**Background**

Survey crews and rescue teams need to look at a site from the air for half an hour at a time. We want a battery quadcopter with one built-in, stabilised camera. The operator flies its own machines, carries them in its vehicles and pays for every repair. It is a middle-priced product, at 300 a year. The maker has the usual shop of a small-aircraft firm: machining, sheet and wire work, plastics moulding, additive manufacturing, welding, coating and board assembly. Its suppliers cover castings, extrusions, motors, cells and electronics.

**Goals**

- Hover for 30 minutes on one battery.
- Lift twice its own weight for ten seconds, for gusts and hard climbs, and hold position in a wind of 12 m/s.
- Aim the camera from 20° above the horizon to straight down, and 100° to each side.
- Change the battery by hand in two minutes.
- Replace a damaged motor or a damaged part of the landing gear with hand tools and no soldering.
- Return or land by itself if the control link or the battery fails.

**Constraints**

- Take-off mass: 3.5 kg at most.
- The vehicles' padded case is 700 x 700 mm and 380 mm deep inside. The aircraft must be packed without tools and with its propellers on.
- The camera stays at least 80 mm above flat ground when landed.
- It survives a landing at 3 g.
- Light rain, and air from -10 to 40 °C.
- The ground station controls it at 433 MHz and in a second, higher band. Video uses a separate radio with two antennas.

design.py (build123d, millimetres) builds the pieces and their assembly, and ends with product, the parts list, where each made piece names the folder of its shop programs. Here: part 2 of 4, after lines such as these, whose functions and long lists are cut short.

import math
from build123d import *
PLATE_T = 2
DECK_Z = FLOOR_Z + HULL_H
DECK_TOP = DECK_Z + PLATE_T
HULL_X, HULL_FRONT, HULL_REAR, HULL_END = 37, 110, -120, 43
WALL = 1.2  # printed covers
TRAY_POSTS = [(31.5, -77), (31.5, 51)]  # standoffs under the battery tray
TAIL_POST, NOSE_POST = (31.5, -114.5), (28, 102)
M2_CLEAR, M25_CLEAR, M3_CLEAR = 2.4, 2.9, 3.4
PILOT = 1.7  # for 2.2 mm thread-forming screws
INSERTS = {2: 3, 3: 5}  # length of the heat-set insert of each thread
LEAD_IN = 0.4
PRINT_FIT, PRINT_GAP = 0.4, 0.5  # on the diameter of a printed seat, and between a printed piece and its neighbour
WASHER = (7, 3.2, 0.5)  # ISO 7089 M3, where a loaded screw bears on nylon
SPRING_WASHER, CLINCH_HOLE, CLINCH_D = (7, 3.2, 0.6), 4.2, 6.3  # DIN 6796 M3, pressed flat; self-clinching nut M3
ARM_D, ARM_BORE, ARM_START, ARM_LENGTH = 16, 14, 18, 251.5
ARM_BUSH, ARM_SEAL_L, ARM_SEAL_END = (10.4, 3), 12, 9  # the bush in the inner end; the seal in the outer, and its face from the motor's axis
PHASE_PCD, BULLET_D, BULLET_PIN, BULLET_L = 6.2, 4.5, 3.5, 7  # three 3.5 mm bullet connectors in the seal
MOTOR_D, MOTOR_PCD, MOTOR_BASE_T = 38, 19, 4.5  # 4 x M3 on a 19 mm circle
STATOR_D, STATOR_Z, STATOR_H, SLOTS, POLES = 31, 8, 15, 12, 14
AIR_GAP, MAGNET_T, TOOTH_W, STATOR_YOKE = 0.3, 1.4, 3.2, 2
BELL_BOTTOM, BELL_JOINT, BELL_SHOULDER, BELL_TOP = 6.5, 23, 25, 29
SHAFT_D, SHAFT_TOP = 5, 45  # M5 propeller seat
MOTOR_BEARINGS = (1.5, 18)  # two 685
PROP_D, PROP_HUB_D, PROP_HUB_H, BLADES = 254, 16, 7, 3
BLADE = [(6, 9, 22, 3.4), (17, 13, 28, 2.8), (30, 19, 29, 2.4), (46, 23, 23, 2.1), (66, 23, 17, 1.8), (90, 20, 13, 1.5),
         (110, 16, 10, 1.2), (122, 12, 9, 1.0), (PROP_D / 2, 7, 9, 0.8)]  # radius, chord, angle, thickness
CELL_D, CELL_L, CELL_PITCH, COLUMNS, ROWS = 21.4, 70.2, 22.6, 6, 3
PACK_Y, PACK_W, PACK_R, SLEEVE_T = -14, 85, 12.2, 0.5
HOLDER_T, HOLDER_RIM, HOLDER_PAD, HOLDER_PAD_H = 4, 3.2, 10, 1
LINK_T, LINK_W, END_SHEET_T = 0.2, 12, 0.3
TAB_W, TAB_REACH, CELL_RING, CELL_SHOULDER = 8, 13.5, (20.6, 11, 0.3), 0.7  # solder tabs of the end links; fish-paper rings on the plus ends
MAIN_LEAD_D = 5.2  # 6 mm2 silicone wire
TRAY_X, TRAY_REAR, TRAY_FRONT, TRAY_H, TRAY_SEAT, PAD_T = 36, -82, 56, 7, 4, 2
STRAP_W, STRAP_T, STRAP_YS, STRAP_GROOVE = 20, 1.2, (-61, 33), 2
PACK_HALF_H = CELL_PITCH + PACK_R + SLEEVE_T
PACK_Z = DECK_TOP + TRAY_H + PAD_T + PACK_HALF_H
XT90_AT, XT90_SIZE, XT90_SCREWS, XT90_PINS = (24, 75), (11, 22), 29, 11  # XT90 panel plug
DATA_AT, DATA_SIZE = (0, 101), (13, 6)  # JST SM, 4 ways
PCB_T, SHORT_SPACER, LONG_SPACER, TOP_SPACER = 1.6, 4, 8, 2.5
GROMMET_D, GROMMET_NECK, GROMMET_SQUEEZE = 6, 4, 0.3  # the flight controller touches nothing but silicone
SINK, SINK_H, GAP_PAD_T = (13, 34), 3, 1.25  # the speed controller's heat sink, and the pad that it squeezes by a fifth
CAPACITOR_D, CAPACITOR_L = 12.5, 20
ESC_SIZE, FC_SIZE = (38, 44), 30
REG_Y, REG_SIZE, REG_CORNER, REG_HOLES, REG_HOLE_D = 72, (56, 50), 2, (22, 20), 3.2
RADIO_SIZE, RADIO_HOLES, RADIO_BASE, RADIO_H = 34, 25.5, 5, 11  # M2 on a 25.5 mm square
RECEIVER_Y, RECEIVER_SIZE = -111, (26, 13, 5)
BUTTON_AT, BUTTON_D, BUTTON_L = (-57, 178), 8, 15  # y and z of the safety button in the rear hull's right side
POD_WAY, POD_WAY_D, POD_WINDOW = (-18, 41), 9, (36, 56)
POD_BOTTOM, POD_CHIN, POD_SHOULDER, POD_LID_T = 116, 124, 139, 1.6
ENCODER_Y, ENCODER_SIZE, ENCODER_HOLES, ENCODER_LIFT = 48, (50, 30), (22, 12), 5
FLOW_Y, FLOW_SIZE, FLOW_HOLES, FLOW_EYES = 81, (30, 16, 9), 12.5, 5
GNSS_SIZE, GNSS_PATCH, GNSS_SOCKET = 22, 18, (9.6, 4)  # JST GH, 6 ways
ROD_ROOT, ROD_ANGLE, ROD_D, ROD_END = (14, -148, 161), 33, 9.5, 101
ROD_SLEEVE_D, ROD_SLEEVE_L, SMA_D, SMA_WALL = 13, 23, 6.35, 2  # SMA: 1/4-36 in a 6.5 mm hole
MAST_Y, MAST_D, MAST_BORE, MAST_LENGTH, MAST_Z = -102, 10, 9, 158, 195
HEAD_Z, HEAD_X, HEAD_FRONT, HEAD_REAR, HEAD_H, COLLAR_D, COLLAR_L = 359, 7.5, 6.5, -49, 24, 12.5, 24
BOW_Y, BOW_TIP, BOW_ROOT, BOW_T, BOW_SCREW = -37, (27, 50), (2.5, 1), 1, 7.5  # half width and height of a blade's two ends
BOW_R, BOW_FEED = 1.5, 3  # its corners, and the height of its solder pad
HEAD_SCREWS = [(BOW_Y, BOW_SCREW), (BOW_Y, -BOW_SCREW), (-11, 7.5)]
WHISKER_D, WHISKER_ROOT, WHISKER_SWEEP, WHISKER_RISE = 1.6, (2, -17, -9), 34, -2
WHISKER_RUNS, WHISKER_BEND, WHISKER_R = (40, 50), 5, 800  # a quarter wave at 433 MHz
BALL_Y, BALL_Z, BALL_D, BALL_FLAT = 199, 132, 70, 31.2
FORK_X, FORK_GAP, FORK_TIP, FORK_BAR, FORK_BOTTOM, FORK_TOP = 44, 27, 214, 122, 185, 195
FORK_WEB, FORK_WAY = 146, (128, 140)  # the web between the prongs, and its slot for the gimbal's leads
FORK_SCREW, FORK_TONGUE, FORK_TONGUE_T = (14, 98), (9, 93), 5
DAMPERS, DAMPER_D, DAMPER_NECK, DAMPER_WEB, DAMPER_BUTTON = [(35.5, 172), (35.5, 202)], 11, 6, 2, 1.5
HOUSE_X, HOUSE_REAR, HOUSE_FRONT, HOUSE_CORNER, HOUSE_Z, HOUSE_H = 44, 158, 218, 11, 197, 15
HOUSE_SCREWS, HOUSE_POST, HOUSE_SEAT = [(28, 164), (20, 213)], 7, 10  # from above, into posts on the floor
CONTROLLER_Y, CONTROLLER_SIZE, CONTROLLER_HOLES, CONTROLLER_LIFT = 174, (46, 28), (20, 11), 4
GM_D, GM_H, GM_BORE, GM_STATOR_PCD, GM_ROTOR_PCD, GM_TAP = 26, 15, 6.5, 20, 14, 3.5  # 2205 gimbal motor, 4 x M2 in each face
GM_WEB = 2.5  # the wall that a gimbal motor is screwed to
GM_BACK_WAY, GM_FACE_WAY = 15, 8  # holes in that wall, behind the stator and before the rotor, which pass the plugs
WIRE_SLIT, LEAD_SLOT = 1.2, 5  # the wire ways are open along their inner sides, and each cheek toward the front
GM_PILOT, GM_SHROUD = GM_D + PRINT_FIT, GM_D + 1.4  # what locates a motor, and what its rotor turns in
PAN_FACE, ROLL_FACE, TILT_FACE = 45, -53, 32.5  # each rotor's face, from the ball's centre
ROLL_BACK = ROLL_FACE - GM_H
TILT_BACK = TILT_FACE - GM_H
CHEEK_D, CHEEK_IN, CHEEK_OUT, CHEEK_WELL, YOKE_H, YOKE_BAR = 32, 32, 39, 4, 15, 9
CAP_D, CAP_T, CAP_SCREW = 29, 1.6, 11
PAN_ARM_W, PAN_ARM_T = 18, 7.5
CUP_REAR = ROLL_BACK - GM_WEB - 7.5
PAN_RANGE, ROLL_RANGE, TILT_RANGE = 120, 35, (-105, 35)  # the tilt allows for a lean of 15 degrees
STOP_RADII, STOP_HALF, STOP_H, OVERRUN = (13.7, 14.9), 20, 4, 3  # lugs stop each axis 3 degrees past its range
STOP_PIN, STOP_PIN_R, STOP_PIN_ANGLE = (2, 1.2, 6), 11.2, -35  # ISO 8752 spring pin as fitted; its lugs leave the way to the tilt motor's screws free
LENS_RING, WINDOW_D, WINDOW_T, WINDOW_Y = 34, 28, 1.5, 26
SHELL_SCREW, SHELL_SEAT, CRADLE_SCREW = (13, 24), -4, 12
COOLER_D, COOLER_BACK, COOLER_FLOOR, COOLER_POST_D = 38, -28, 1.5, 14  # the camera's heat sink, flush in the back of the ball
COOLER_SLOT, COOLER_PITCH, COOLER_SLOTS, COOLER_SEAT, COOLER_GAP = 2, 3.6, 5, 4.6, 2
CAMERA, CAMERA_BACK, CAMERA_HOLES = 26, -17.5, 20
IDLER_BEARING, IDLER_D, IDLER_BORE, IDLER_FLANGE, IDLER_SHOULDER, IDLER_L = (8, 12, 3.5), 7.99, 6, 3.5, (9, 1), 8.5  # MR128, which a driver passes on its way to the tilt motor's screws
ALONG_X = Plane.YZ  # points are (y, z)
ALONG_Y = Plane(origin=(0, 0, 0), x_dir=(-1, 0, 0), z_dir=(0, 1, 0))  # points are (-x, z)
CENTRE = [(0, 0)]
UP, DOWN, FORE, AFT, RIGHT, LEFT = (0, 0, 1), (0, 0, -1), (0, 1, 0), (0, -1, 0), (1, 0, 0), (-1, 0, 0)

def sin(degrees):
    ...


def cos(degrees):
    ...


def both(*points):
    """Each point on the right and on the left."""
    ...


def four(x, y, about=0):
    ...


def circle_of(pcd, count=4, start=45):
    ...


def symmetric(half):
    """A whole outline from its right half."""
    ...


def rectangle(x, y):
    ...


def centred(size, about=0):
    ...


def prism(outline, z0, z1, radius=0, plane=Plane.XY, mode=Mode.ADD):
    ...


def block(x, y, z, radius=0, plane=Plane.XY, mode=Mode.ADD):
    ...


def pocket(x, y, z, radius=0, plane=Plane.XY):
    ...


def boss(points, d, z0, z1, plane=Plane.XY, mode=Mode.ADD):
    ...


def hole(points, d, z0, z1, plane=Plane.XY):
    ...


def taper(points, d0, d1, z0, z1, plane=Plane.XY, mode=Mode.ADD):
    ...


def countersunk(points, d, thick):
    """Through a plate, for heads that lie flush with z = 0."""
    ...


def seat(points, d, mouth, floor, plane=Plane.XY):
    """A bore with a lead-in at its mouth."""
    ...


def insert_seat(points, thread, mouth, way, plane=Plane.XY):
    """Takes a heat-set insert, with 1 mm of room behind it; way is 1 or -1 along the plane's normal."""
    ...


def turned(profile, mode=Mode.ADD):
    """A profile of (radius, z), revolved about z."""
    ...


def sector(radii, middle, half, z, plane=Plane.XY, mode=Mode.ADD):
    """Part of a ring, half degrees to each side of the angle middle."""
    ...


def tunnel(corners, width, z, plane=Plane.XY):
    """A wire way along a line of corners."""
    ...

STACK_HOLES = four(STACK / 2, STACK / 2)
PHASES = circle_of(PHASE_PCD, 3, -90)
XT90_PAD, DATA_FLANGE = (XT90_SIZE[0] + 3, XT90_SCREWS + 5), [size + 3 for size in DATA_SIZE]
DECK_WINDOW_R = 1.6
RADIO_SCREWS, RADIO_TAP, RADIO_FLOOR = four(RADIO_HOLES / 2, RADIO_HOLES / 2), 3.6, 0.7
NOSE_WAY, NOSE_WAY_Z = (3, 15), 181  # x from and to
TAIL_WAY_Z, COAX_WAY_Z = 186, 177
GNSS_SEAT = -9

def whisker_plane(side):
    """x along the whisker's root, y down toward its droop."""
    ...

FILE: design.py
def head_half(side):
    """One side of the mast head: it grips the mast and the two bow-tie blades, and carries a whisker."""
    top, mast_top = HEAD_H / 2, MAST_Z + MAST_LENGTH - HEAD_Z
    span = lambda a, b: sorted((side * a, side * b))
    wire = whisker_plane(side)
    wire = Plane(origin=wire.origin, z_dir=wire.x_dir)
    block((HEAD_REAR, HEAD_FRONT), (-top, top), span(0, HEAD_X), 2, ALONG_X)
    block(centred(17, BOW_Y), (-top, top), span(0, HEAD_X + 1), plane=ALONG_X)
    boss(CENTRE, COLLAR_D, -top - COLLAR_L, -top)
    pocket((HEAD_REAR + WALL, HEAD_FRONT - WALL), (WALL - top, top - WALL), span(0, HEAD_X - WALL), 1, ALONG_X)
    boss(CENTRE, COLLAR_D, -top, mast_top + 1.5)
    boss(HEAD_SCREWS, 6.4, *span(0, HEAD_X), ALONG_X)
    boss(CENTRE, 5, 1.5, 5.5, wire)
    pocket(span(-HEAD_X, 0), (HEAD_REAR, HEAD_FRONT), (-top - COLLAR_L, top))
    seat(CENTRE, MAST_D + PRINT_FIT / 2, -top - COLLAR_L, mast_top)
    hole(CENTRE, MAST_BORE - 1, mast_top, mast_top + 2)  # keeps the cables off the tube's edge
    hole(CENTRE, WHISKER_D + PRINT_FIT, -1, 12, wire)
    for way in (1, -1):
        prism([(BOW_Y + y + math.copysign(PRINT_FIT, y), way * z) for y, z in BOW_OUTLINE], *centred(BOW_T), plane=ALONG_X, mode=Mode.SUBTRACT)


def make_head_left():
    with BuildPart() as half:
        head_half(-1)
        hole(HEAD_SCREWS, PILOT, 1 - HEAD_X, 0, ALONG_X)
    return half.part


HEAD_SCREW_SEAT = 4


def make_head_right():
    with BuildPart() as half:
        head_half(1)
        hole(HEAD_SCREWS, M2_CLEAR, 0, HEAD_X, ALONG_X)
        hole(HEAD_SCREWS, 4.6, HEAD_SCREW_SEAT, HEAD_X + 1, ALONG_X)
    return half.part


BOW_OUTLINE = symmetric([BOW_ROOT, BOW_TIP])


def make_bow_tie_blade():
    """Circuit laminate; the copper under its black mask is the antenna."""
    with BuildPart() as blade:
        prism(BOW_OUTLINE, 0, BOW_T, BOW_R)
        hole([(0, BOW_SCREW)], M2_CLEAR, 0, BOW_T)
    return blade.part


def make_whisker():
    with BuildPart() as whisker:
        with BuildLine() as path:
            root = Line((0, 0), (WHISKER_RUNS[0], 0))
            bow = JernArc(root @ 1, root % 1, WHISKER_R, WHISKER_BEND)
            Line(bow @ 1, bow @ 1 + (bow % 1) * WHISKER_RUNS[1])
        with BuildSketch(Plane.YZ):
            Circle(WHISKER_D / 2)
        sweep(path=path.wire())
        chamfer([edge for end in whisker.faces().filter_by(GeomType.PLANE) for edge in end.edges()], LEAD_IN)
    return whisker.part


# ================================================================ battery
def column(k):
    return (k - (COLUMNS - 1) / 2) * CELL_PITCH


def row(k):
    return (k - (ROWS - 1) / 2) * CELL_PITCH


CELLS = [(column(c), row(r)) for r in range(ROWS) for c in range(COLUMNS)]
PADS = [(column(c + 0.5), row(r + 0.5)) for r in range(ROWS - 1) for c in range(COLUMNS - 1)]
HOLDER_TOP = PACK_W / 2 - SLEEVE_T - END_SHEET_T - CELL_L / 2
PACK_LEADS = [(row(2), MAIN_LEAD_D + 0.8), (row(1), 3), (row(1.5), MAIN_LEAD_D + 0.8)]  # height and hole of plus, data and minus
PACK_LEAD_X = CELL_L / 2 + LINK_T + MAIN_LEAD_D / 2
TABS = [(column(3.5), row(1.5)), (column(4.5), row(1.5))]  # plus and minus, each on the holder between four cells


def pack_outline(grow, plane):
    """Seen along the cells: scalloped above and below, flat at the ends."""
    r, y, z = PACK_R + grow, column(COLUMNS - 1), row(ROWS - 1)
    on = lambda k, angle: (column(k) + r * sin(angle), z + r * cos(angle))
    arcs = [(on(0, -90), on(0, -30), on(0, 30))]
    for k in range(1, COLUMNS):
        last = 90 if k == COLUMNS - 1 else 30
        arcs.append((on(k - 1, 30), (column(k - 0.5), z + CELL_PITCH * (cos(30) - 1) + r), on(k, -30)))
        arcs.append((on(k, -30), on(k, 0), on(k, last)))
    with BuildSketch(plane) as outline:
        with BuildLine():
            for way in (1, -1):
                for arc in arcs:
                    ThreePointArc(*[(way * u, way * v) for u, v in arc])
                Line((way * (y + r), z), (way * (y + r), -z))
        make_face()
    return outline.sketch


def make_cell_holder():
    """One end frame of the pack; z = 0 is level with the cells' ends. Its rim shields links, leads and protection board."""
    with BuildPart() as holder:
        extrude(pack_outline(0, Plane.XY.offset(-HOLDER_T)), HOLDER_T + HOLDER_TOP, dir=UP)
        fillet(holder.faces().sort_by(Axis.Z)[-1].edges(), 2.2)
        extrude(pack_outline(-HOLDER_RIM, Plane.XY), HOLDER_TOP, dir=UP, mode=Mode.SUBTRACT)
        hole(CELLS, CELL_D + PRINT_FIT, -HOLDER_T, 0)
        pads = [pad for pad in PADS if pad not in TABS]
        for x, y in pads:  # they stop the cells and locate the links
            block(centred(HOLDER_PAD, x), centred(HOLDER_PAD, y), (0, HOLDER_PAD_H))
        hole(pads, 7, -HOLDER_T, HOLDER_PAD_H)
        for z, d in PACK_LEADS:  # the leads are bedded in silicone here, which takes their pull
            pocket((column(COLUMNS - 1) + 5, column(COLUMNS)), centred(d, z), (0, HOLDER_TOP))
    return holder.part


def link_outline(columns, rows):
    return (columns - 1) * CELL_PITCH + LINK_W, (rows - 1) * CELL_PITCH + LINK_W


LINK_R, LINK_WINDOW = 2, CELL_PITCH - LINK_W
LINK_WINDOWS = both((CELL_PITCH / 2, 0))


def make_link(columns, rows):
    """Copper, laser welded to the cells; it carries the whole current of the pack."""
    with BuildPart() as link:
        block(*map(centred, link_outline(columns, rows)), (0, LINK_T), LINK_R)
        for x, y in LINK_WINDOWS if rows > 1 else []:
            pocket(centred(LINK_WINDOW, x), centred(LINK_WINDOW, y), (0, LINK_T), 0.3)
    return link.part


def make_long_link():
    return make_link(COLUMNS, 1)


def make_ladder_link():
    return make_link(COLUMNS // 2, 2)


def make_end_link():
    """A terminal of the pack. Its lead is soldered to the tab on the bench, before the link is welded to the cells."""
    with BuildPart() as link:
        add(make_link(COLUMNS // 2, 1))
        block(centred(TAB_W, CELL_PITCH / 2), (0, TAB_REACH), (0, LINK_T), LINK_R)
    return link.part


END_SHEET_INSET = 2.6


def make_end_sheet():
    with BuildPart() as sheet:
        extrude(pack_outline(-END_SHEET_INSET, Plane.XY), END_SHEET_T, dir=UP)
    return sheet.part


def make_pack_sleeve():
    """Heat-shrink sleeve, drawn in over the pack's edges."""
    with BuildPart() as room:
        extrude(pack_outline(0, ALONG_X.offset(SLEEVE_T - PACK_W / 2)), PACK_W - 2 * SLEEVE_T, dir=RIGHT)
        fillet([e for face in room.faces().filter_by(Axis.X) for e in face.edges()], 2.5)
    with BuildPart() as sleeve:
        extrude(pack_outline(SLEEVE_T, ALONG_X.offset(-PACK_W / 2)), PACK_W, dir=RIGHT)
        fillet([e for face in sleeve.faces().filter_by(Axis.X) for e in face.edges()], 2.5 + SLEEVE_T)
        add(room.part, mode=Mode.SUBTRACT)
        extrude(pack_outline(-4, ALONG_X), PACK_W, both=True, mode=Mode.SUBTRACT)
        for z, d in PACK_LEADS:
            hole([(-PACK_LEAD_X, z)], d, column(COLUMNS - 1), column(COLUMNS), ALONG_Y)
    return sleeve.part


def make_cell():
    """21700 cell; its plus button is at +z."""
    r, end = CELL_D / 2, CELL_L / 2
    with BuildPart() as cell:
        turned([(0, -end), (r - 0.3, -end), (r, 0.3 - end), (r, end - 1), (r - 0.3, end - CELL_SHOULDER), (5, end - CELL_SHOULDER), (5, end), (0, end)])
    return cell.part


PROTECTION_AT, PROTECTION_SIZE, PROTECTION_T, BARRIER_RIM = column(1.5), (34, 30), 1.2, 2


def make_board_barrier():
    """Lies on the holder's pads, between the protection board and the links."""
    with BuildPart() as barrier:
        block(*[centred(size + 2 * BARRIER_RIM) for size in PROTECTION_SIZE], (0, END_SHEET_T), 2)
    return barrier.part


def make_protection_board():
    """Watches and balances the six groups and switches the charging lead. The flight current does not pass through it."""
    with BuildPart() as board:
        block(*map(centred, PROTECTION_SIZE), (0, PROTECTION_T), 1)
        for y in centred(7):
            block(centred(6, 9), centred(5, y), (PROTECTION_T, PROTECTION_T + 1))
        block(centred(7, -6), centred(7), (PROTECTION_T, PROTECTION_T + 1))
    return board.part


TRAY_WINDOWS = [(-47, -16), (-14, 18)]
PAD_SIZE, PAD_R = (2 * TRAY_X - 4, TRAY_FRONT - TRAY_REAR - 20), 3


def make_battery_tray():
    with BuildPart() as tray:
        block((-TRAY_X, TRAY_X), (TRAY_REAR, TRAY_FRONT), (0, TRAY_H), 4)
        for y in STRAP_YS:
            pocket((-TRAY_X, TRAY_X), centred(STRAP_W + 1, y), (0, STRAP_GROOVE))
            for side in (1, -1):  # the strap rises to the pack along this slope
                prism([(side * (TRAY_X - 3), STRAP_GROOVE), (side * TRAY_X, STRAP_GROOVE), (side * TRAY_X, STRAP_GROOVE + 3)],
                      *centred(STRAP_W + 1, y), plane=ALONG_Y, mode=Mode.SUBTRACT)
        for y in [(TRAY_REAR + 2, -49), *TRAY_WINDOWS, (20, TRAY_FRONT - 2)]:  # lightening
            for x in ((-27, -1), (1, 27)):
                pocket(x, y, (0, TRAY_H), 3)
        for x in ((WALL - TRAY_X, -27 - WALL), (27 + WALL, TRAY_X - WALL)):
            pocket(x, (TRAY_WINDOWS[0][0], TRAY_WINDOWS[1][1]), (0, TRAY_H - WALL), 1)
        hole(both(*TRAY_POSTS), M3_CLEAR, 0, TRAY_H)
        hole(both(*TRAY_POSTS), 6.2, TRAY_SEAT, TRAY_H)
    return tray.part


def make_grip_pad():
    with BuildPart() as pad:
        block(*map(centred, PAD_SIZE), (0, PAD_T), PAD_R)
    return pad.part


def make_strap():
    """Round pack and tray; its origin is on the deck."""
    x, low, high = PACK_W / 2, STRAP_GROOVE, PACK_Z + PACK_HALF_H - DECK_TOP
    inside = symmetric([(TRAY_X - 3, low), (x, low + x - TRAY_X + 3), (x, high)])
    with BuildPart() as strap:
        with BuildSketch(ALONG_Y):
            Polygon(*inside, align=None)
            fillet(vertices().group_by(Axis.Y)[-1], 3)
            inner = face()
            offset(amount=STRAP_T)
            add(inner, mode=Mode.SUBTRACT)
        extrude(amount=STRAP_W / 2, both=True)
        block((-14, 14), centred(STRAP_W + 4), (high + STRAP_T / 2, high + 2.2), 2)  # buckle
    return strap.part


# ================================================================ nose and gimbal; the gimbal's pieces have their origin at the ball's centre
def make_nose_fork():
    """Two prongs that carry the gimbal on its dampers. Its origin is on top of the deck."""
    bottom, top, front = FORK_BOTTOM - DECK_TOP, FORK_TOP - DECK_TOP, HULL_FRONT + PRINT_GAP
    prong = [(HULL_X, front), (FORK_X, FORK_BAR), (FORK_X, FORK_TIP), (FORK_GAP, FORK_TIP), (FORK_GAP, FORK_BAR)]
    with BuildPart() as fork:
        prism(symmetric(prong), bottom, top, 4)
        chamfer(fork.faces().sort_by(Axis.Z)[0].outer_wire().edges(), 1)
        block((-FORK_GAP - 1, FORK_GAP + 1), (FORK_BAR - 2, FORK_WEB), (bottom, bottom + WALL))
        pocket((NOSE_WAY[0] - 1, NOSE_WAY[1] + 1), FORK_WAY, (bottom, top), 2)
        pocket((-FORK_GAP, FORK_GAP), (front + 2.5, FORK_BAR - 2.5), (bottom + WALL, top), 2)
        for side in (1, -1):
            tongue = [FORK_TONGUE, (HULL_X, FORK_TONGUE[1]), (HULL_X, FORK_BAR - 1), (FORK_GAP - 2, FORK_BAR - 1), (FORK_TONGUE[0], front + 2)]
            prism([(side * x, y) for x, y in tongue], 0, FORK_TONGUE_T, 2)
            for y in ((FORK_BAR + 1, DAMPERS[0][1] - 8.5), (DAMPERS[0][1] + 8.5, DAMPERS[1][1] - 8.5)):
                pocket(sorted((side * (FORK_GAP + 2), side * (FORK_X - 2.5))), y, (bottom + WALL, top), 2)
        hole(both(NOSE_POST, FORK_SCREW), M3_CLEAR, 0, FORK_TONGUE_T)
        hole(both(*DAMPERS), DAMPER_D + 2, bottom + DAMPER_WEB, top)
        hole(both(*DAMPERS), DAMPER_NECK, bottom, top)
    return fork.part


def make_damper():
    """Hollow silicone ball with a button at each end; z = 0 is the fork's underside."""
    low, high, neck = DAMPER_WEB, HOUSE_Z - FORK_BOTTOM, DAMPER_NECK / 2
    with BuildPart() as damper:
        with BuildSketch(Plane.XZ):
            with BuildLine():
                Polyline((4, low), (neck, low), (neck, 0), (4, 0), (neck, -DAMPER_BUTTON), (2, -DAMPER_BUTTON), (2, high + low + DAMPER_BUTTON), (neck, high + low + DAMPER_BUTTON),
                         (4, high + low), (neck, high + low), (neck, high), (4, high))
                ThreePointArc((4, high), (DAMPER_D / 2, (low + high) / 2), (4, low))
            make_face()
        revolve(axis=Axis.Z)
    return damper.part


def house_outline(inset):
    x, corner = HOUSE_X - inset, HOUSE_CORNER - 0.6 * inset
    rear, front = HOUSE_REAR + inset - BALL_Y, HOUSE_FRONT - inset - BALL_Y
    return symmetric([(x - corner, rear), (x, rear + corner), (x, front - corner), (x - corner, front)])


def from_ball(points):
    return [(x, y - BALL_Y) for x, y in points]


HOUSE_FLOOR = HOUSE_Z - BALL_Z + DAMPER_WEB
HOUSE_WAY_Z = HOUSE_FLOOR + CONTROLLER_LIFT + PCB_T + 1.5
HARNESS_Z, HARNESS_LAYER = HOUSE_WAY_Z + 1, 0.75  # the gimbal's harnesses lie in two layers


def make_gimbal_base():
    """Floor of the nose housing, with the neck that shrouds the pan motor."""
    under, back = HOUSE_Z - BALL_Z, PAN_FACE + GM_H
    posts, screws = from_ball(four(*CONTROLLER_HOLES, CONTROLLER_Y)), from_ball(both(*HOUSE_SCREWS))
    with BuildPart() as base:
        prism(house_outline(0), under, HOUSE_FLOOR, 3)
        boss(CENTRE, GM_D + 4, PAN_FACE + 1, under)
        boss(posts, 5, HOUSE_FLOOR, HOUSE_FLOOR + CONTROLLER_LIFT)
        seat(CENTRE, GM_SHROUD, PAN_FACE + 1, back - 2)
        hole(CENTRE, GM_PILOT, back - 2, back)
        sector((GM_D / 2, GM_D), -90, PAN_RANGE + OVERRUN + STOP_HALF, (PAN_FACE, PAN_FACE + STOP_H + 0.5), mode=Mode.SUBTRACT)
        hole(CENTRE, GM_D, back + GM_WEB, HOUSE_FLOOR)
        hole(circle_of(GM_STATOR_PCD), M2_CLEAR, back, back + GM_WEB)
        hole(CENTRE, GM_BACK_WAY, back, back + GM_WEB)
        anchor = (-GM_BACK_WAY / 2 - 3, -GM_BACK_WAY / 2 - 0.5)  # the harnesses are tied to this post, so that panning twists them and not their plugs
        block(centred(9), anchor, (back + GM_WEB, HARNESS_Z - 2 * HARNESS_LAYER))
        pocket(centred(4), anchor, (HARNESS_Z - 5.5, HARNESS_Z - 3.5))
        hole(posts, PILOT, under + 0.6, HOUSE_FLOOR + CONTROLLER_LIFT)
        hole(from_ball(both(*DAMPERS)), DAMPER_NECK, under, HOUSE_FLOOR)
        boss(screws, 5.2, HOUSE_FLOOR, HOUSE_FLOOR + HOUSE_POST)
        hole(screws, PILOT, HOUSE_FLOOR - 0.5, HOUSE_FLOOR + HOUSE_POST)
    return base.part


def make_gimbal_lid():
    top, screws = HOUSE_Z - BALL_Z + HOUSE_H, from_ball(both(*HOUSE_SCREWS))
    with BuildPart() as lid:
        prism(house_outline(0), HOUSE_FLOOR, top, 3)
        fillet(lid.faces().sort_by(Axis.Z)[-1].edges(), 2.5)
        prism(house_outline(WALL), HOUSE_FLOOR, top - WALL, 1.5, mode=Mode.SUBTRACT)
        boss(screws, 7, HOUSE_FLOOR + HOUSE_POST, top - WALL)
        hole(screws, M2_CLEAR, HOUSE_FLOOR, top)
        hole(screws, 4.6, HOUSE_FLOOR + HOUSE_SEAT, top)
        pocket([-x for x in NOSE_WAY], (HOUSE_FLOOR, HOUSE_WAY_Z + 1.8), centred(2 * WALL, HOUSE_REAR - BALL_Y), plane=ALONG_Y)
    return lid.part


def cap_well(plane, depth):
    """A well for screw heads and wires under a cap; the plane is the cap's outer face, and its normal points inward."""
    screws = [(0, CAP_SCREW), (0, -CAP_SCREW)]
    hole(CENTRE, CAP_D - 4, 0, depth, plane)
    boss(screws, 5.6, 0, depth, plane)
    hole(CENTRE, CAP_D + PRINT_FIT, 0, CAP_T, plane)
    insert_seat(screws, 2, CAP_T, 1, plane)


CHEEK_PLANES = [Plane(origin=(side * CHEEK_OUT, 0, 0), x_dir=(0, -side, 0), z_dir=(-side, 0, 0)) for side in (1, -1)]
CUP_PLANE = ALONG_Y.offset(CUP_REAR)
PAN_WAY = [(0, PAN_FACE - 4), (-50, PAN_FACE - 4), (CUP_REAR + 4.5, 21), (CUP_REAR + 4.5, 0)]  # y, z
YOKE_WAY = [(0, ROLL_FACE + 4.7), (25.5, ROLL_FACE + 4.7), (CHEEK_OUT - 3.4, -23), (CHEEK_OUT - 3.4, 0)]


def make_pan_arm():
    """From the pan motor back and down to the cup of the roll motor. Finished harnesses are laid into its way through the slit, and kept by dabs of silicone."""
    under = PAN_FACE - PAN_ARM_T
    side_view = [(0, PAN_FACE), (-52, PAN_FACE), (CUP_REAR, 23), (CUP_REAR, 0), (ROLL_BACK, 0), (ROLL_BACK, 19), (-48, under), (0, under)]
    with BuildPart() as arm:
        prism(side_view, *centred(PAN_ARM_W), plane=ALONG_X)
        fillet(arm.edges().filter_by(Axis.X).filter_by_position(Axis.Z, 15, PAN_FACE).filter_by_position(Axis.Y, CUP_REAR, -40), 10)
        fillet([edge for side in arm.faces().filter_by(Axis.X) for edge in side.edges()], 2)
        boss(CENTRE, GM_D + 4, under, PAN_FACE + 0.5)
        boss(CENTRE, CHEEK_D, CUP_REAR, ROLL_FACE - 1, ALONG_Y)
        hole(CENTRE, GM_PILOT, PAN_FACE, PAN_FACE + 1)
        hole(circle_of(GM_ROTOR_PCD), M2_CLEAR, under, PAN_FACE)
        hole(circle_of(GM_ROTOR_PCD), 4.5, under, PAN_FACE - GM_WEB - 0.5)
        hole(CENTRE, GM_FACE_WAY, under + WALL, PAN_FACE)
        seat(CENTRE, GM_SHROUD, ROLL_FACE - 1, ROLL_BACK + 2, ALONG_Y)
        hole(CENTRE, GM_PILOT, ROLL_BACK, ROLL_BACK + 2, ALONG_Y)
        sector(STOP_RADII, -90, STOP_HALF, (PAN_FACE, PAN_FACE + STOP_H))
        sector((GM_D / 2, GM_D), -90, ROLL_RANGE + OVERRUN + STOP_HALF, (ROLL_FACE - STOP_H - 0.5, ROLL_FACE), ALONG_Y, Mode.SUBTRACT)
        tunnel(PAN_WAY, 4, centred(5.6), ALONG_X)
        prism([*PAN_WAY, (0, 0)], *centred(WIRE_SLIT), plane=ALONG_X, mode=Mode.SUBTRACT)
        cap_well(CUP_PLANE.rotated((0, 90, 0)), ROLL_BACK - GM_WEB - CUP_REAR)
        hole(circle_of(GM_STATOR_PCD), M2_CLEAR, ROLL_BACK - GM_WEB, ROLL_BACK, ALONG_Y)
        hole(CENTRE, GM_BACK_WAY, ROLL_BACK - GM_WEB, ROLL_BACK, ALONG_Y)
    return arm.part


def make_yoke():
    """Reaches round the ball from the roll motor; the harnesses are laid into both arms through the slit."""
    bar = ROLL_FACE + YOKE_BAR
    plan = [(CHEEK_IN, 0), (CHEEK_OUT, 0), (CHEEK_OUT, -24), (29, ROLL_FACE), (-29, ROLL_FACE), (-CHEEK_OUT, -24), (-CHEEK_OUT, 0), (-CHEEK_IN, 0),
            (-CHEEK_IN, -23), (-23, bar), (23, bar), (CHEEK_IN, -23)]
    with BuildPart() as yoke:
        prism(plan, *centred(YOKE_H))
        chamfer([edge for side in yoke.faces().filter_by(Axis.Z) for edge in side.edges()], 1.5)
        boss(CENTRE, GM_D + 4, ROLL_FACE - 0.5, bar, ALONG_Y)
        hole(CENTRE, GM_PILOT, ROLL_FACE - 1, ROLL_FACE, ALONG_Y)
        sector(STOP_RADII, -90, STOP_HALF, (ROLL_FACE - STOP_H, ROLL_FACE), ALONG_Y)
        hole(circle_of(GM_ROTOR_PCD), M2_CLEAR, ROLL_FACE, bar, ALONG_Y)
        hole(circle_of(GM_ROTOR_PCD), 4.5, ROLL_FACE + GM_WEB + 0.5, bar, ALONG_Y)
        hole(CENTRE, GM_FACE_WAY, ROLL_FACE, bar, ALONG_Y)
        prism(symmetric(YOKE_WAY[1:]), *centred(WIRE_SLIT), mode=Mode.SUBTRACT)
        for side, plane in zip((1, -1), CHEEK_PLANES):
            inner = sorted((side * CHEEK_IN, side * TILT_FACE))
            boss(CENTRE, CHEEK_D, side * CHEEK_IN, side * CHEEK_OUT, ALONG_X)
            hole(CENTRE, GM_PILOT, *inner, ALONG_X)  # a U that the ball slides into from the front
            pocket((0, CHEEK_D), centred(GM_PILOT), inner, plane=ALONG_X)
            prism([(side * TILT_FACE, CHEEK_D / 2 - 4), (side * (TILT_FACE + 0.8), CHEEK_D / 2), (side * TILT_FACE, CHEEK_D / 2)], *centred(GM_PILOT), mode=Mode.SUBTRACT)  # lead-in
            pocket((0, CHEEK_D), centred(LEAD_SLOT), sorted((side * CHEEK_IN, side * (CHEEK_OUT - CHEEK_WELL))), plane=ALONG_X)  # the ball's leads slide in along this slot
            tunnel([(side * x, y) for x, y in YOKE_WAY], 3.2, centred(4))
            cap_well(plane, CHEEK_WELL)
            pocket(sorted((side * YOKE_WAY[-1][0], side * CHEEK_OUT)), (-CAP_D / 2, 3 - CAP_D / 2), centred(4))
            hole(circle_of(GM_ROTOR_PCD), M2_CLEAR, 0, CHEEK_OUT - CHEEK_IN, plane)
            hole(CENTRE, GM_FACE_WAY, 0, CHEEK_OUT - CHEEK_IN, plane)
    return yoke.part


CAP_HOLES = [(0, CAP_SCREW), (0, -CAP_SCREW)]


def make_gimbal_cap():
    """Closes a cheek or the roll cup; z = 0 is its outer face."""
    with BuildPart() as cap:
        boss(CENTRE, CAP_D, 0, CAP_T)
        hole(CENTRE, 18, CAP_T - 0.6, CAP_T)
        countersunk(CAP_HOLES, M2_CLEAR, CAP_T)
    return cap.part


SHELL_BOSSES = four(*SHELL_SCREW)
CRADLE_BACK = CAMERA_BACK - GM_WEB
CRADLE_SCREWS = both((CRADLE_SCREW, 0))
CRADLE_POST = CRADLE_BACK - 6


def ball_half(way):
    """The front (1) or rear (-1) half of the ball, with flats and openings at the cheeks."""
    r = BALL_D / 2
    Sphere(r)
    block((-BALL_FLAT, BALL_FLAT), sorted((0, way * r)), (-r, r), mode=Mode.INTERSECT)
    with BuildPart(mode=Mode.PRIVATE) as room:
        Sphere(r - WALL)
        block((WALL - BALL_FLAT, BALL_FLAT - WALL), (-r, WINDOW_Y - 1), (-r, r), mode=Mode.INTERSECT)
        hole(SHELL_BOSSES, 5.4 if way > 0 else 7, -r, r, ALONG_Y)
        if way < 0:
            hole(CENTRE, COOLER_D + 3, -r, CRADLE_POST, ALONG_Y)
    add(room.part, mode=Mode.SUBTRACT)
    hole(CENTRE, GM_SHROUD, -r, r, ALONG_X)


def make_front_shell():
    r = BALL_D / 2
    face_y = math.sqrt(r ** 2 - (LENS_RING / 2) ** 2)
    with BuildPart() as shell:
        ball_half(1)
        hole(CENTRE, LENS_RING + 2, face_y, r, ALONG_Y)
        taper(CENTRE, WINDOW_D + PRINT_FIT, LENS_RING - 2, WINDOW_Y + WINDOW_T, face_y, ALONG_Y, Mode.SUBTRACT)
        hole(CENTRE, WINDOW_D + PRINT_FIT, WINDOW_Y, face_y, ALONG_Y)
        hole(CENTRE, WINDOW_D - 4, 0, r, ALONG_Y)
        hole(SHELL_BOSSES, PILOT, 0, 9, ALONG_Y)
    return shell.part


def make_rear_shell():
    r = BALL_D / 2
    with BuildPart() as lip:  # laps under the front shell and keeps spray out
        boss(CENTRE, BALL_D - 2 * WALL - 0.5, 0, 2, ALONG_Y)
        boss(CENTRE, BALL_D - 2 * WALL + 1, -2, 0, ALONG_Y)
        hole(CENTRE, BALL_D - 2 * WALL - 2.7, -2, 2, ALONG_Y)
        block(centred(2 * BALL_FLAT - 8), (-2, 2), (-r, r), mode=Mode.INTERSECT)
    with BuildPart() as shell:
        ball_half(-1)
        add(lip.part)
        hole(SHELL_BOSSES + CRADLE_SCREWS, M2_CLEAR, -r, 0, ALONG_Y)
        hole(SHELL_BOSSES, 4.6, -r, SHELL_SEAT, ALONG_Y)
        hole(CENTRE, COOLER_D + PRINT_FIT, -r, COOLER_BACK, ALONG_Y)
        hole(CENTRE, COOLER_POST_D + 2 * PRINT_FIT, -r, 0, ALONG_Y)
    return shell.part


COOLER_H, COOLER_POST_L = BALL_D / 2 + COOLER_BACK, CAMERA_BACK - COOLER_GAP - COOLER_BACK
COOLER_RIM = math.sqrt((BALL_D / 2) ** 2 - (COOLER_D / 2) ** 2) + COOLER_BACK
COOLER_XS = [COOLER_PITCH * (k - (COOLER_SLOTS - 1) / 2) for k in range(COOLER_SLOTS)]


def make_camera_cooler():
    """Black aluminium: its post presses a gap pad on the camera's back, and its finned dome lies in the open air. z = 0 is its seat in the rear shell."""
    r, post = COOLER_D / 2, COOLER_POST_D / 2
    with BuildPart() as cooler:
        with BuildSketch(Plane.XZ):
            with BuildLine():
                Polyline((0, COOLER_H), (0, -COOLER_POST_L), (post - LEAD_IN, -COOLER_POST_L), (post, LEAD_IN - COOLER_POST_L), (post, 0), (r, 0), (r, COOLER_RIM))
                RadiusArc((0, COOLER_H), (r, COOLER_RIM), BALL_D / 2)
            make_face()
        revolve(axis=Axis.Z)
        for x, width in [(x, COOLER_SLOT) for x in COOLER_XS] + [(x, COOLER_SEAT) for x, _ in CRADLE_SCREWS]:
            pocket(centred(width, x), (-r, r), (COOLER_FLOOR, COOLER_H))
        hole(CRADLE_SCREWS, M2_CLEAR, 0, COOLER_FLOOR)
    return cooler.part


IDLER_SEAT = -TILT_FACE + IDLER_FLANGE + IDLER_SHOULDER[1]  # the bearing's outer face
IDLER_SEAT_D = IDLER_BEARING[1] + 0.03  # with room for retaining compound
STOP_PIN_AT = (STOP_PIN_R * cos(STOP_PIN_ANGLE), STOP_PIN_R * sin(STOP_PIN_ANGLE))
IMU_SHELF = CAMERA / 2 + 0.5


def make_cradle():
    """Carries the camera between the tilt motor's stator and the idler bearing."""
    inner, half, (_, outside, width) = TILT_BACK - GM_WEB, CAMERA / 2, IDLER_BEARING
    pin = math.degrees(STOP_PIN[0] / 2 / STOP_PIN_R)
    with BuildPart() as cradle:
        block((-TILT_BACK, TILT_BACK), (CRADLE_BACK, CAMERA_BACK), (-half, IMU_SHELF + 2))
        block((inner, TILT_BACK), (CRADLE_BACK, 0), (-half, IMU_SHELF + 2))
        boss(CENTRE, GM_D + 2.6, inner, TILT_BACK + 1.5, ALONG_X)
        block((-TILT_BACK, -inner), (CRADLE_BACK, 0), centred(9))
        boss(CENTRE, outside + 4, IDLER_SEAT, -inner, ALONG_X)
        for end, way in zip(TILT_RANGE, (1, -1)):
            sector((outside / 2 + 1, STOP_PIN_R + 1.5), STOP_PIN_ANGLE - end + way * (OVERRUN + pin + STOP_HALF), STOP_HALF, (IDLER_SEAT, IDLER_SEAT + STOP_H), ALONG_X)
        block((-8, inner), (CRADLE_BACK, -3), (IMU_SHELF, IMU_SHELF + 2))
        boss(CRADLE_SCREWS, 5.5, CRADLE_POST, CRADLE_BACK, ALONG_Y)
        hole(CENTRE, GM_PILOT, TILT_BACK, TILT_BACK + 2, ALONG_X)
        hole(circle_of(GM_STATOR_PCD), M2_CLEAR, inner, TILT_BACK, ALONG_X)
        hole(CENTRE, GM_BACK_WAY, inner, TILT_BACK, ALONG_X)
        pocket((inner, TILT_BACK - 0.8), centred(4), (0, half + 3))
        seat(CENTRE, IDLER_SEAT_D, IDLER_SEAT, IDLER_SEAT + width, ALONG_X)
        hole(CENTRE, outside - 1.5, IDLER_SEAT, -inner, ALONG_X)
        pocket((IDLER_SEAT + width + 1, -inner), centred(LEAD_SLOT), (-half, 0))  # the camera's lead and its plug pass here
        hole(CENTRE, COOLER_POST_D + 2 * PRINT_FIT, CRADLE_BACK, CAMERA_BACK, ALONG_Y)
        hole(four(CAMERA_HOLES / 2, CAMERA_HOLES / 2), M2_CLEAR, CRADLE_BACK, CAMERA_BACK, ALONG_Y)
        hole(CRADLE_SCREWS, PILOT, CRADLE_POST, CAMERA_BACK, ALONG_Y)
    return cradle.part


def make_idler_pin():
    """The tilt pivot opposite the motor, hollow for the camera cable. z = 0 is its face on the cheek."""
    (collar, step), r, bore = IDLER_SHOULDER, IDLER_D / 2, IDLER_BORE / 2
    with BuildPart() as pin:
        turned([(bore, 0), (GM_D / 2 - LEAD_IN, 0), (GM_D / 2, LEAD_IN), (GM_D / 2, IDLER_FLANGE), (collar / 2, IDLER_FLANGE), (collar / 2, IDLER_FLANGE + step),
                (r, IDLER_FLANGE + step), (r, IDLER_L - LEAD_IN), (r - LEAD_IN, IDLER_L), (bore, IDLER_L)])
        hole(circle_of(GM_ROTOR_PCD), 2, 0, IDLER_FLANGE)
        hole([STOP_PIN_AT], STOP_PIN[0], 0, IDLER_FLANGE)
    return pin.part

def make_regulator_board():
    with BuildPart() as board:
        block(*map(centred, REG_SIZE), (0, PCB_T), REG_CORNER)
        hole(four(*REG_HOLES), REG_HOLE_D, 0, PCB_T)
    return board.part


# ================================================================ bought: rotor motor (z = 0 on its mounting face, x toward its leads) and propeller
MOTOR_TUBE_D, MOTOR_BEARING = 14, (5, 11, 5)
FLUX_R = STATOR_D / 2 + AIR_GAP + MAGNET_T


def make_motor_base():
    with BuildPart() as base:
        with BuildSketch():
            Circle(8)
            with PolarLocations(0, 2, 45, 180):
                SlotCenterToCenter(MOTOR_PCD + 2, 6.5)
            with Locations((7, 0)):
                Rectangle(12, 9)
        extrude(amount=MOTOR_BASE_T)
        boss(CENTRE, MOTOR_TUBE_D, MOTOR_BASE_T, STATOR_Z + STATOR_H)
        hole(CENTRE, 9, 0, STATOR_Z + STATOR_H)
        hole(CENTRE, MOTOR_BEARING[1], 0, MOTOR_BEARINGS[0] + MOTOR_BEARING[2])
        hole(CENTRE, MOTOR_BEARING[1], MOTOR_BEARINGS[1], STATOR_Z + STATOR_H)
        hole(circle_of(MOTOR_PCD), 3, 0, MOTOR_BASE_T)
    return base.part


def teeth(bore, outside, tooth, yoke, z):
    """Twelve-slot stator iron."""
    with BuildSketch(Plane.XY.offset(z[0])) as iron:
        Circle(outside / 2)
        Circle(outside / 2 - 1, mode=Mode.SUBTRACT)
        with PolarLocations(outside / 2, SLOTS, 180 / SLOTS):
            Rectangle(3, 1.4, mode=Mode.SUBTRACT)
        with PolarLocations(0, SLOTS // 2, 0, 180):
            Rectangle(outside - 1, tooth)
        Circle(bore / 2 + yoke)
        Circle(bore / 2, mode=Mode.SUBTRACT)
    extrude(iron.sketch, z[1] - z[0], dir=UP)


def magnets(inner, outer, z):
    with BuildSketch(Plane.XY.offset(z[0])) as poles:
        Circle(outer)
        Circle(inner, mode=Mode.SUBTRACT)
        with PolarLocations(outer, POLES):
            Rectangle(3 * (outer - inner), 1.2, mode=Mode.SUBTRACT)
    extrude(poles.sketch, z[1] - z[0], dir=UP)


def make_motor_stator():
    with BuildPart() as stator:
        teeth(MOTOR_TUBE_D, STATOR_D, TOOTH_W, STATOR_YOKE, (STATOR_Z, STATOR_Z + STATOR_H))
    return stator.part


def make_motor_winding():
    inner, outer = MOTOR_TUBE_D / 2 + STATOR_YOKE + 0.2, STATOR_D / 2 - 1.5
    with BuildPart() as winding:
        with BuildSketch(Plane.XY.offset(STATOR_Z - 2.5)):
            with PolarLocations(0, SLOTS):
                Polygon((inner, -2.3), (outer, -3.5), (outer, 3.5), (inner, 2.3), align=None)
        extrude(amount=STATOR_H + 4)
        with BuildSketch(Plane.XY.offset(STATOR_Z)):
            with PolarLocations(0, SLOTS // 2, 0, 180):
                Rectangle(STATOR_D, TOOTH_W)
        extrude(amount=STATOR_H, mode=Mode.SUBTRACT)
        turned(rectangle((inner + 0.5, inner + 2.5), (MOTOR_BASE_T + 0.5, STATOR_Z - 2)))  # the links between the coils
    return winding.part


def make_motor_magnet_ring():
    with BuildPart() as ring:
        turned(rectangle((FLUX_R, MOTOR_D / 2), (BELL_BOTTOM, BELL_JOINT)))
        magnets(STATOR_D / 2 + AIR_GAP, FLUX_R, (STATOR_Z, BELL_JOINT))
    return ring.part


def make_motor_bell():
    r, hub = MOTOR_D / 2, STATOR_Z + STATOR_H + 0.1
    with BuildPart() as bell:
        turned([(SHAFT_D / 2, hub), (3.4, hub), (3.4, hub + 1), (6, BELL_TOP - 2.5), (FLUX_R - 3, BELL_SHOULDER + 0.2), (FLUX_R, BELL_SHOULDER - 1.2), (FLUX_R, BELL_JOINT),
                (r, BELL_JOINT), (r, BELL_SHOULDER), (r - 3, BELL_SHOULDER + 2), (PROP_HUB_D / 2, BELL_TOP), (SHAFT_D / 2, BELL_TOP)])
        with BuildSketch(Plane.XY.offset(BELL_JOINT)):  # cooling windows
            with PolarLocations(0, 6):
                Polygon((9.5, -3), (15, -6), (15, 6), (9.5, 3), align=None)
            fillet(vertices(), 1.5)
        extrude(amount=BELL_TOP, mode=Mode.SUBTRACT)
    return bell.part


def make_motor_shaft():
    r, collar = SHAFT_D / 2, MOTOR_BEARINGS[0] - 0.1
    with BuildPart() as shaft:
        turned([(0, -1), (3.4, -1), (3.4, collar), (r, collar), (r, SHAFT_TOP - 0.6), (r - 0.6, SHAFT_TOP), (0, SHAFT_TOP)])
    return shaft.part


def make_bearing(bore, outside, width):
    """A shielded ball bearing in one piece."""
    a, b = bore / 2 + (outside - bore) / 6, outside / 2 - (outside - bore) / 6
    with BuildPart() as bearing:
        turned([(bore / 2, 0), (a, 0), (a, 0.3), (b, 0.3), (b, 0), (outside / 2, 0), (outside / 2, width), (b, width), (b, width - 0.3), (a, width - 0.3), (a, width), (bore / 2, width)])
    return bearing.part


def make_propeller(hand):
    """hand 1 turns anticlockwise from above."""
    with BuildPart() as blade:
        for radius, chord, angle, thick in BLADE:
            with BuildSketch(Plane.YZ.offset(radius)):
                camber = 0.04 * chord
                foil = [(-0.55, 0.2), (-0.2, 0.8 * camber + 0.4 * thick), (0.2, camber + 0.5 * thick), (0.41, 0.4 * camber + 0.3 * thick), (0.45, 0),
                        (0.39, 0.4 * camber - 0.3 * thick), (0.2, camber - 0.5 * thick), (-0.2, 0.8 * camber - 0.4 * thick), (-0.55, -0.2)]
                points = [(hand * (u * chord * cos(angle) - v * sin(angle)), PROP_HUB_H / 2 + u * chord * sin(angle) + v * cos(angle)) for u, v in foil]
                with BuildLine():
                    Spline(*points)
                    Line(points[-1], points[0])
                make_face()
        loft()
    with BuildPart() as propeller:
        boss(CENTRE, PROP_HUB_D, 0, PROP_HUB_H)
        with PolarLocations(0, BLADES):
            add(blade.part)
        hole(CENTRE, SHAFT_D + 0.05, 0, PROP_HUB_H)
    return propeller.part


# ================================================================ bought: gimbal motor (z = 0 on the stator's back, the rotor's face at GM_H)
GM_SHAFT, GM_BEARING, GM_HUB_D, GM_IRON_D, GM_IRON = 8, (8.05, 12, 2.5), 13.6, 22, (5.5, 10.5)
GM_BEARINGS = (2.5, 8.5)


def make_gimbal_motor_base():
    with BuildPart() as base:
        boss(CENTRE, GM_D, 0, GM_TAP + 0.5)
        boss(CENTRE, GM_HUB_D, 0, GM_BEARINGS[1] + GM_BEARING[2])
        hole(CENTRE, GM_BEARING[1], 0, GM_H)
        hole(CENTRE, GM_BACK_WAY, 0, 2)
        hole(circle_of(GM_STATOR_PCD), 2, 0, GM_TAP + 0.5)
    return base.part


def make_gimbal_motor_stator():
    with BuildPart() as stator:
        teeth(GM_HUB_D, GM_IRON_D, 2.8, 1.5, GM_IRON)
    return stator.part


def make_gimbal_motor_encoder():
    """Annular board whose sensor reads a ring magnet on the shaft."""
    with BuildPart() as encoder:
        turned(rectangle((5.3, GM_BACK_WAY / 2), (1.2, 2)))
        block(centred(3), (5.4, 7.2), (0.3, 1.2))
    return encoder.part


def make_gimbal_motor_rotor():
    r, top = GM_D / 2, GM_H - GM_TAP
    with BuildPart() as rotor:
        turned([(GM_BORE / 2, 0.4), (4.9, 0.4), (4.9, 2), (GM_SHAFT / 2, 2), (GM_SHAFT / 2, top), (r - 0.8, top), (r - 0.8, GM_TAP + 1), (r, GM_TAP + 1),
                (r, GM_H - LEAD_IN), (r - LEAD_IN, GM_H), (GM_BORE / 2, GM_H)])
        magnets(GM_IRON_D / 2 + 0.2, r - 0.8, GM_IRON)
        hole(circle_of(GM_ROTOR_PCD), 2, top, GM_H)
    return rotor.part


# ================================================================ bought: boards, camera, plugs and antennas
def make_speed_controller():
    """Four channels; motor pads along both sides, battery pads at the front."""
    with BuildPart() as esc:
        block(*map(centred, ESC_SIZE), (0, PCB_T), 3)
        hole(STACK_HOLES, 3.2, 0, PCB_T)
        for x, y in [(x, y) for x in (-10, -3.4, 3.4, 10) for y in (-3.4, 3.4)] + four(3.2, 10):
            block(centred(5, x), centred(6, y), (PCB_T, PCB_T + 1))
        block(*map(centred, SINK), (-SINK_H, 0))
        block(centred(30), centred(SINK[0]), (-SINK_H, 0))
        block(centred(10), (-21.5, -17), (PCB_T, PCB_T + 3))
    return esc.part


def make_gap_pad():
    with BuildPart() as pad:
        block(*map(centred, SINK), (0, GAP_PAD_T))
    return pad.part


def make_capacitor():
    """Lies along y on the bottom plate, with legs that reach back to the battery pads at z = 0."""
    with BuildPart() as capacitor:
        boss([(0, CAPACITOR_D / 2 - SHORT_SPACER - PCB_T)], CAPACITOR_D, 5, 5 + CAPACITOR_L, ALONG_Y)
        for x in centred(5):
            block(centred(0.8, x), (0, 5.5), (0, 0.8))
    return capacitor.part


def make_flight_controller():
    with BuildPart() as controller:
        block(centred(FC_SIZE), centred(FC_SIZE), (0, PCB_T), 3)
        hole(STACK_HOLES, GROMMET_NECK, 0, PCB_T)
        block(centred(10), centred(10), (PCB_T, PCB_T + 1.4))
        block((8, 11), centred(3), (PCB_T, PCB_T + 1))
        block((-FC_SIZE / 2, -8), centred(9), (PCB_T, PCB_T + 3.2), 0.5)
        for y in ((10.5, FC_SIZE / 2), (-FC_SIZE / 2, -10.5)):
            block(centred(12.6), y, (PCB_T, PCB_T + 3))
        block(centred(10), (-FC_SIZE / 2, -10.5), (-3, 0))
    return controller.part


def make_long_grommet():
    """At its free length; its neck fills the flight controller's hole. z = 0 is that board's underside."""
    with BuildPart() as grommet:
        boss(CENTRE, GROMMET_D, WASHER[2] + NUTS[3][2] - LONG_SPACER - GROMMET_SQUEEZE, 0)
        boss(CENTRE, GROMMET_NECK, 0, PCB_T)
        hole(CENTRE, 3, -LONG_SPACER, PCB_T)
    return grommet.part


FEED_FUSE = (3, 0, 9)


def make_video_radio():
    with BuildPart() as radio:
        block(centred(RADIO_SIZE), centred(RADIO_SIZE), (0, RADIO_BASE), 2)
        for k in range(7):
            block(centred(1, 3 * (k - 3)), centred(RADIO_SIZE - 2), (RADIO_BASE, RADIO_H))
        hole(RADIO_SCREWS, 2.2, 0, RADIO_BASE)
    return radio.part


def make_receiver():
    with BuildPart() as receiver:
        block(*map(centred, RECEIVER_SIZE[:2]), (0, RECEIVER_SIZE[2] - 2), 1)
        block(centred(14), centred(10), (0, RECEIVER_SIZE[2]))
    return receiver.part


def make_safety_button():
    """Sealed push button; z = 0 is the rear hull's outer face."""
    with BuildPart() as button:
        boss(CENTRE, BUTTON_D, -BUTTON_L, 0)
        boss(CENTRE, BUTTON_D + 2, 0, 1.5)
        boss(CENTRE, BUTTON_D - 3, 1.5, 3)
    return button.part


def make_feed_board():
    """Two baluns, from the receiver's coaxial cables to the whiskers and the bow-tie."""
    with BuildPart() as board:
        block(centred(12), centred(8), (0, 1), 1)
        block(centred(3), centred(3), (1, 2))
    return board.part


def make_video_encoder():
    with BuildPart() as encoder:
        block(*map(centred, ENCODER_SIZE), (0, PCB_T), 2)
        hole(four(*ENCODER_HOLES), 2.3, 0, PCB_T)
        block((-6, 16), centred(22), (PCB_T, PCB_T + 3))
        for k in range(6):
            block(centred(1, 4 * k - 5), centred(22), (PCB_T + 3, PCB_T + 9))
        block((-21, -15), (-9.5, 5), (PCB_T, PCB_T + 4))
    return encoder.part


def make_flow_sensor():
    """Its two eyes look down."""
    with BuildPart() as sensor:
        block(*map(centred, FLOW_SIZE[:2]), (0, PCB_T), 1.5)
        block(centred(18), centred(12), (-3, PCB_T + 3))
        boss(both((FLOW_EYES, 0)), 7, -ENCODER_LIFT - POD_LID_T, 0)
        hole(both((FLOW_HOLES, 0)), 2.3, 0, PCB_T)
    return sensor.part


def make_gnss_module():
    with BuildPart() as module:
        block(centred(GNSS_SIZE), centred(GNSS_SIZE), (0, 6), 1)
        block(centred(GNSS_PATCH), centred(GNSS_PATCH), (6, 10), 1.5)
        block(centred(GNSS_SOCKET[0]), (GNSS_SIZE / 2 - 1, GNSS_SIZE / 2 + GNSS_SOCKET[1]), centred(GNSS_SOCKET[1], TAIL_WAY_Z - DECK_Z - GNSS_SEAT))
    return module.part


def make_gimbal_controller():
    """The keyed socket at its rear takes the lead from the fuselage, the row at its front the harnesses of motors, sensor and camera."""
    end = CONTROLLER_SIZE[1] / 2
    with BuildPart() as controller:
        block(*map(centred, CONTROLLER_SIZE), (0, PCB_T), 2)
        hole(four(*CONTROLLER_HOLES), 2.3, 0, PCB_T)
        block(centred(10, -9), centred(10, -6), (PCB_T, PCB_T + 1.4))
        for x in (-12, 0, 12):
            block(centred(5, x), centred(5, 3.5), (PCB_T, PCB_T + 1))
        block(NOSE_WAY, (-end, 5 - end), (PCB_T, PCB_T + 3))
        block(centred(30), (end - 6, end - 2), (PCB_T, PCB_T + 4.2))
    return controller.part


CAMERA_SOCKET = ((-11, -7), (-4, 4), (-CAMERA / 2 - 3, -CAMERA / 2))


def make_camera():
    """Looks along y; its socket is underneath."""
    with BuildPart() as camera:
        block(centred(CAMERA), centred(CAMERA), (CAMERA_BACK, 5), 2, ALONG_Y)
        boss(CENTRE, 18, 5, 15, ALONG_Y)
        block(*CAMERA_SOCKET)
        boss(CENTRE, 22, 15, WINDOW_Y - 1.5, ALONG_Y)
        taper(CENTRE, 8, 19, WINDOW_Y - 4, WINDOW_Y - 1.5, ALONG_Y, Mode.SUBTRACT)
        hole(four(CAMERA_HOLES / 2, CAMERA_HOLES / 2), 2, CAMERA_BACK, CAMERA_BACK + 5, ALONG_Y)
    return camera.part


def make_window():
    with BuildPart() as glass:
        boss(CENTRE, WINDOW_D, 0, WINDOW_T)
    return glass.part


def make_inertial_sensor():
    with BuildPart() as sensor:
        block(centred(14), centred(12), (0, 1), 1)
        block(centred(3, -3), centred(3), (1, 2))
        block((3, 7), centred(10), (1, 3.5))
    return sensor.part


XT90_FLANGE, XT90_BELOW, XT90_ABOVE, XT90_PLUG_H, PLUG_GRIP = 3, 12, 9, 12, 0.04


def make_power_socket():
    """XT90 for a panel; z = 0 is the deck's top."""
    w, l = XT90_SIZE
    with BuildPart() as socket:
        block(centred(w), centred(l), (-XT90_BELOW, XT90_ABOVE), 2)
        block(*map(centred, XT90_PAD), (0, XT90_FLANGE), 2)
        pocket(centred(w - 2), centred(l - 2), (0, XT90_ABOVE), 1)
        hole([(0, y) for y in centred(XT90_SCREWS)], 2, 0, XT90_FLANGE)
    return socket.part


def make_power_plug():
    w, l = XT90_SIZE
    with BuildPart() as plug:
        block(centred(w - 2 + PLUG_GRIP), centred(l - 2 + PLUG_GRIP), (0, XT90_ABOVE), 1)
        block(centred(w), centred(l), (XT90_ABOVE, XT90_ABOVE + XT90_PLUG_H), 2)
    return plug.part


def make_data_socket():
    """Its two wings spring out under the hull's ledge."""
    w, l = DATA_SIZE
    with BuildPart() as socket:
        block(centred(w), centred(l), (-5, 0), DECK_WINDOW_R)
        prism(symmetric([(w / 2 - 0.2, -5), (w / 2 + 0.6, -PLATE_T)]), *centred(2.4), plane=ALONG_Y)
        block(*map(centred, DATA_FLANGE), (0, 3), 1)
        pocket(centred(w - 2), centred(l - 2), (-2, 3))
    return socket.part


def make_data_plug():
    w, l = DATA_SIZE
    with BuildPart() as plug:
        block(centred(w - 2 + PLUG_GRIP), centred(l - 2 + PLUG_GRIP), (-2, 3))
        block(centred(w), centred(l - 1), (3, 7))
    return plug.part


def make_round_socket(outside, pin, length, depth):
    """Bullet or MMCX socket; z = 0 is its mouth."""
    with BuildPart() as socket:
        boss(CENTRE, outside, -length, 0)
        hole(CENTRE, pin, -depth - 0.5, 0)
    return socket.part


def make_round_plug(outside, pin, length, depth):
    with BuildPart() as plug:
        boss(CENTRE, outside, 0, length)
        boss(CENTRE, pin + CONTACT_GRIP, -depth, 0)
    return plug.part


MMCX_PIN, CONTACT_GRIP = (2.4, 3), 0.01  # diameter and depth; what a round contact is squeezed by


def make_arm_seal():
    """Shuts the tube against rain and holds the three phase sockets; z = 0 is its outer face."""
    with BuildPart() as seal:
        boss(CENTRE, ARM_BORE - 0.05, -ARM_SEAL_L, 0)
        hole(PHASES, BULLET_D + 0.05, -ARM_SEAL_L, 0)
    return seal.part


SMA_FLANGE, SMA_THREAD, SMA_TAIL = 1.5, 7, -10


def make_sma_socket():
    """Bulkhead socket; z runs down the antenna from the top of its sleeve."""
    r, under = SMA_D / 2, SMA_WALL + SMA_FLANGE
    with BuildPart() as socket:
        turned([(0, SMA_TAIL), (1.6, SMA_TAIL), (1.6, -4), (r, -4), (r, SMA_WALL), (4.5, SMA_WALL), (4.5, under), (r, under), (r, under + SMA_THREAD), (0, under + SMA_THREAD)])
    return socket.part


def make_sma_nut():
    with BuildPart() as nut:
        with BuildSketch():
            RegularPolygon(4, 6, major_radius=False)
            Circle(SMA_D / 2, mode=Mode.SUBTRACT)
        extrude(amount=-2)
    return nut.part


def make_rod_antenna():
    top = SMA_WALL + SMA_FLANGE
    with BuildPart() as rod:
        boss(CENTRE, ROD_D, top, ROD_END)
        fillet(rod.edges().sort_by(Axis.Z)[-1], 1)
        hole(CENTRE, SMA_D, top, top + SMA_THREAD + 0.5)
    return rod.part


def make_grommet():
    r = POD_WAY_D / 2
    with BuildPart() as grommet:
        turned([(3.5, -1), (r + 1, -1), (r + 1, 0), (r, 0), (r, PLATE_T), (r + 1, PLATE_T), (r + 1, PLATE_T + 1), (3.5, PLATE_T + 1)])
    return grommet.part


# ================================================================ bought: standard parts
def make_sleeve(outside, bore, length):
    """Tube, rod, standoff, spacer, insert or bearing ring, from z = 0 up."""
    with BuildPart() as sleeve:
        boss(CENTRE, outside, 0, length)
        if bore:
            hole(CENTRE, bore, 0, length)
    return sleeve.part


def make_insert(thread):
    with BuildPart() as insert:
        turned(rectangle((thread / 2, thread / 2 + 0.5), (-INSERTS[thread], 0)))
    return insert.part


def make_clinch_nut():
    with BuildPart() as nut:
        turned([(1.5, -0.9), (CLINCH_HOLE / 2, -0.9), (CLINCH_HOLE / 2, 0), (CLINCH_D / 2, 0), (CLINCH_D / 2, 1.5), (1.5, 1.5)])
    return nut.part


# head diameter, height, diameter at its top, key
HEADS = {("ISO4762", 2): (3.8, 2, 3.5, 1.5), ("ISO4762", 3): (5.5, 3, 5, 2.5), ("ISO7380", 3): (5.7, 1.65, 2.6, 2),
         ("ISO7380", 2.5): (4.7, 1.4, 2.1, 1.5), ("ISO7045", 2): (4, 1.6, 2.4, 1.3), ("TAPPING", 2.2): (4.2, 1.8, 2.8, 1.3), ("TAPPING", 2.9): (5.5, 2.4, 3.6, 1.7),
         ("ISO10642", 2): (4.5, 0, 0, 1.3)}
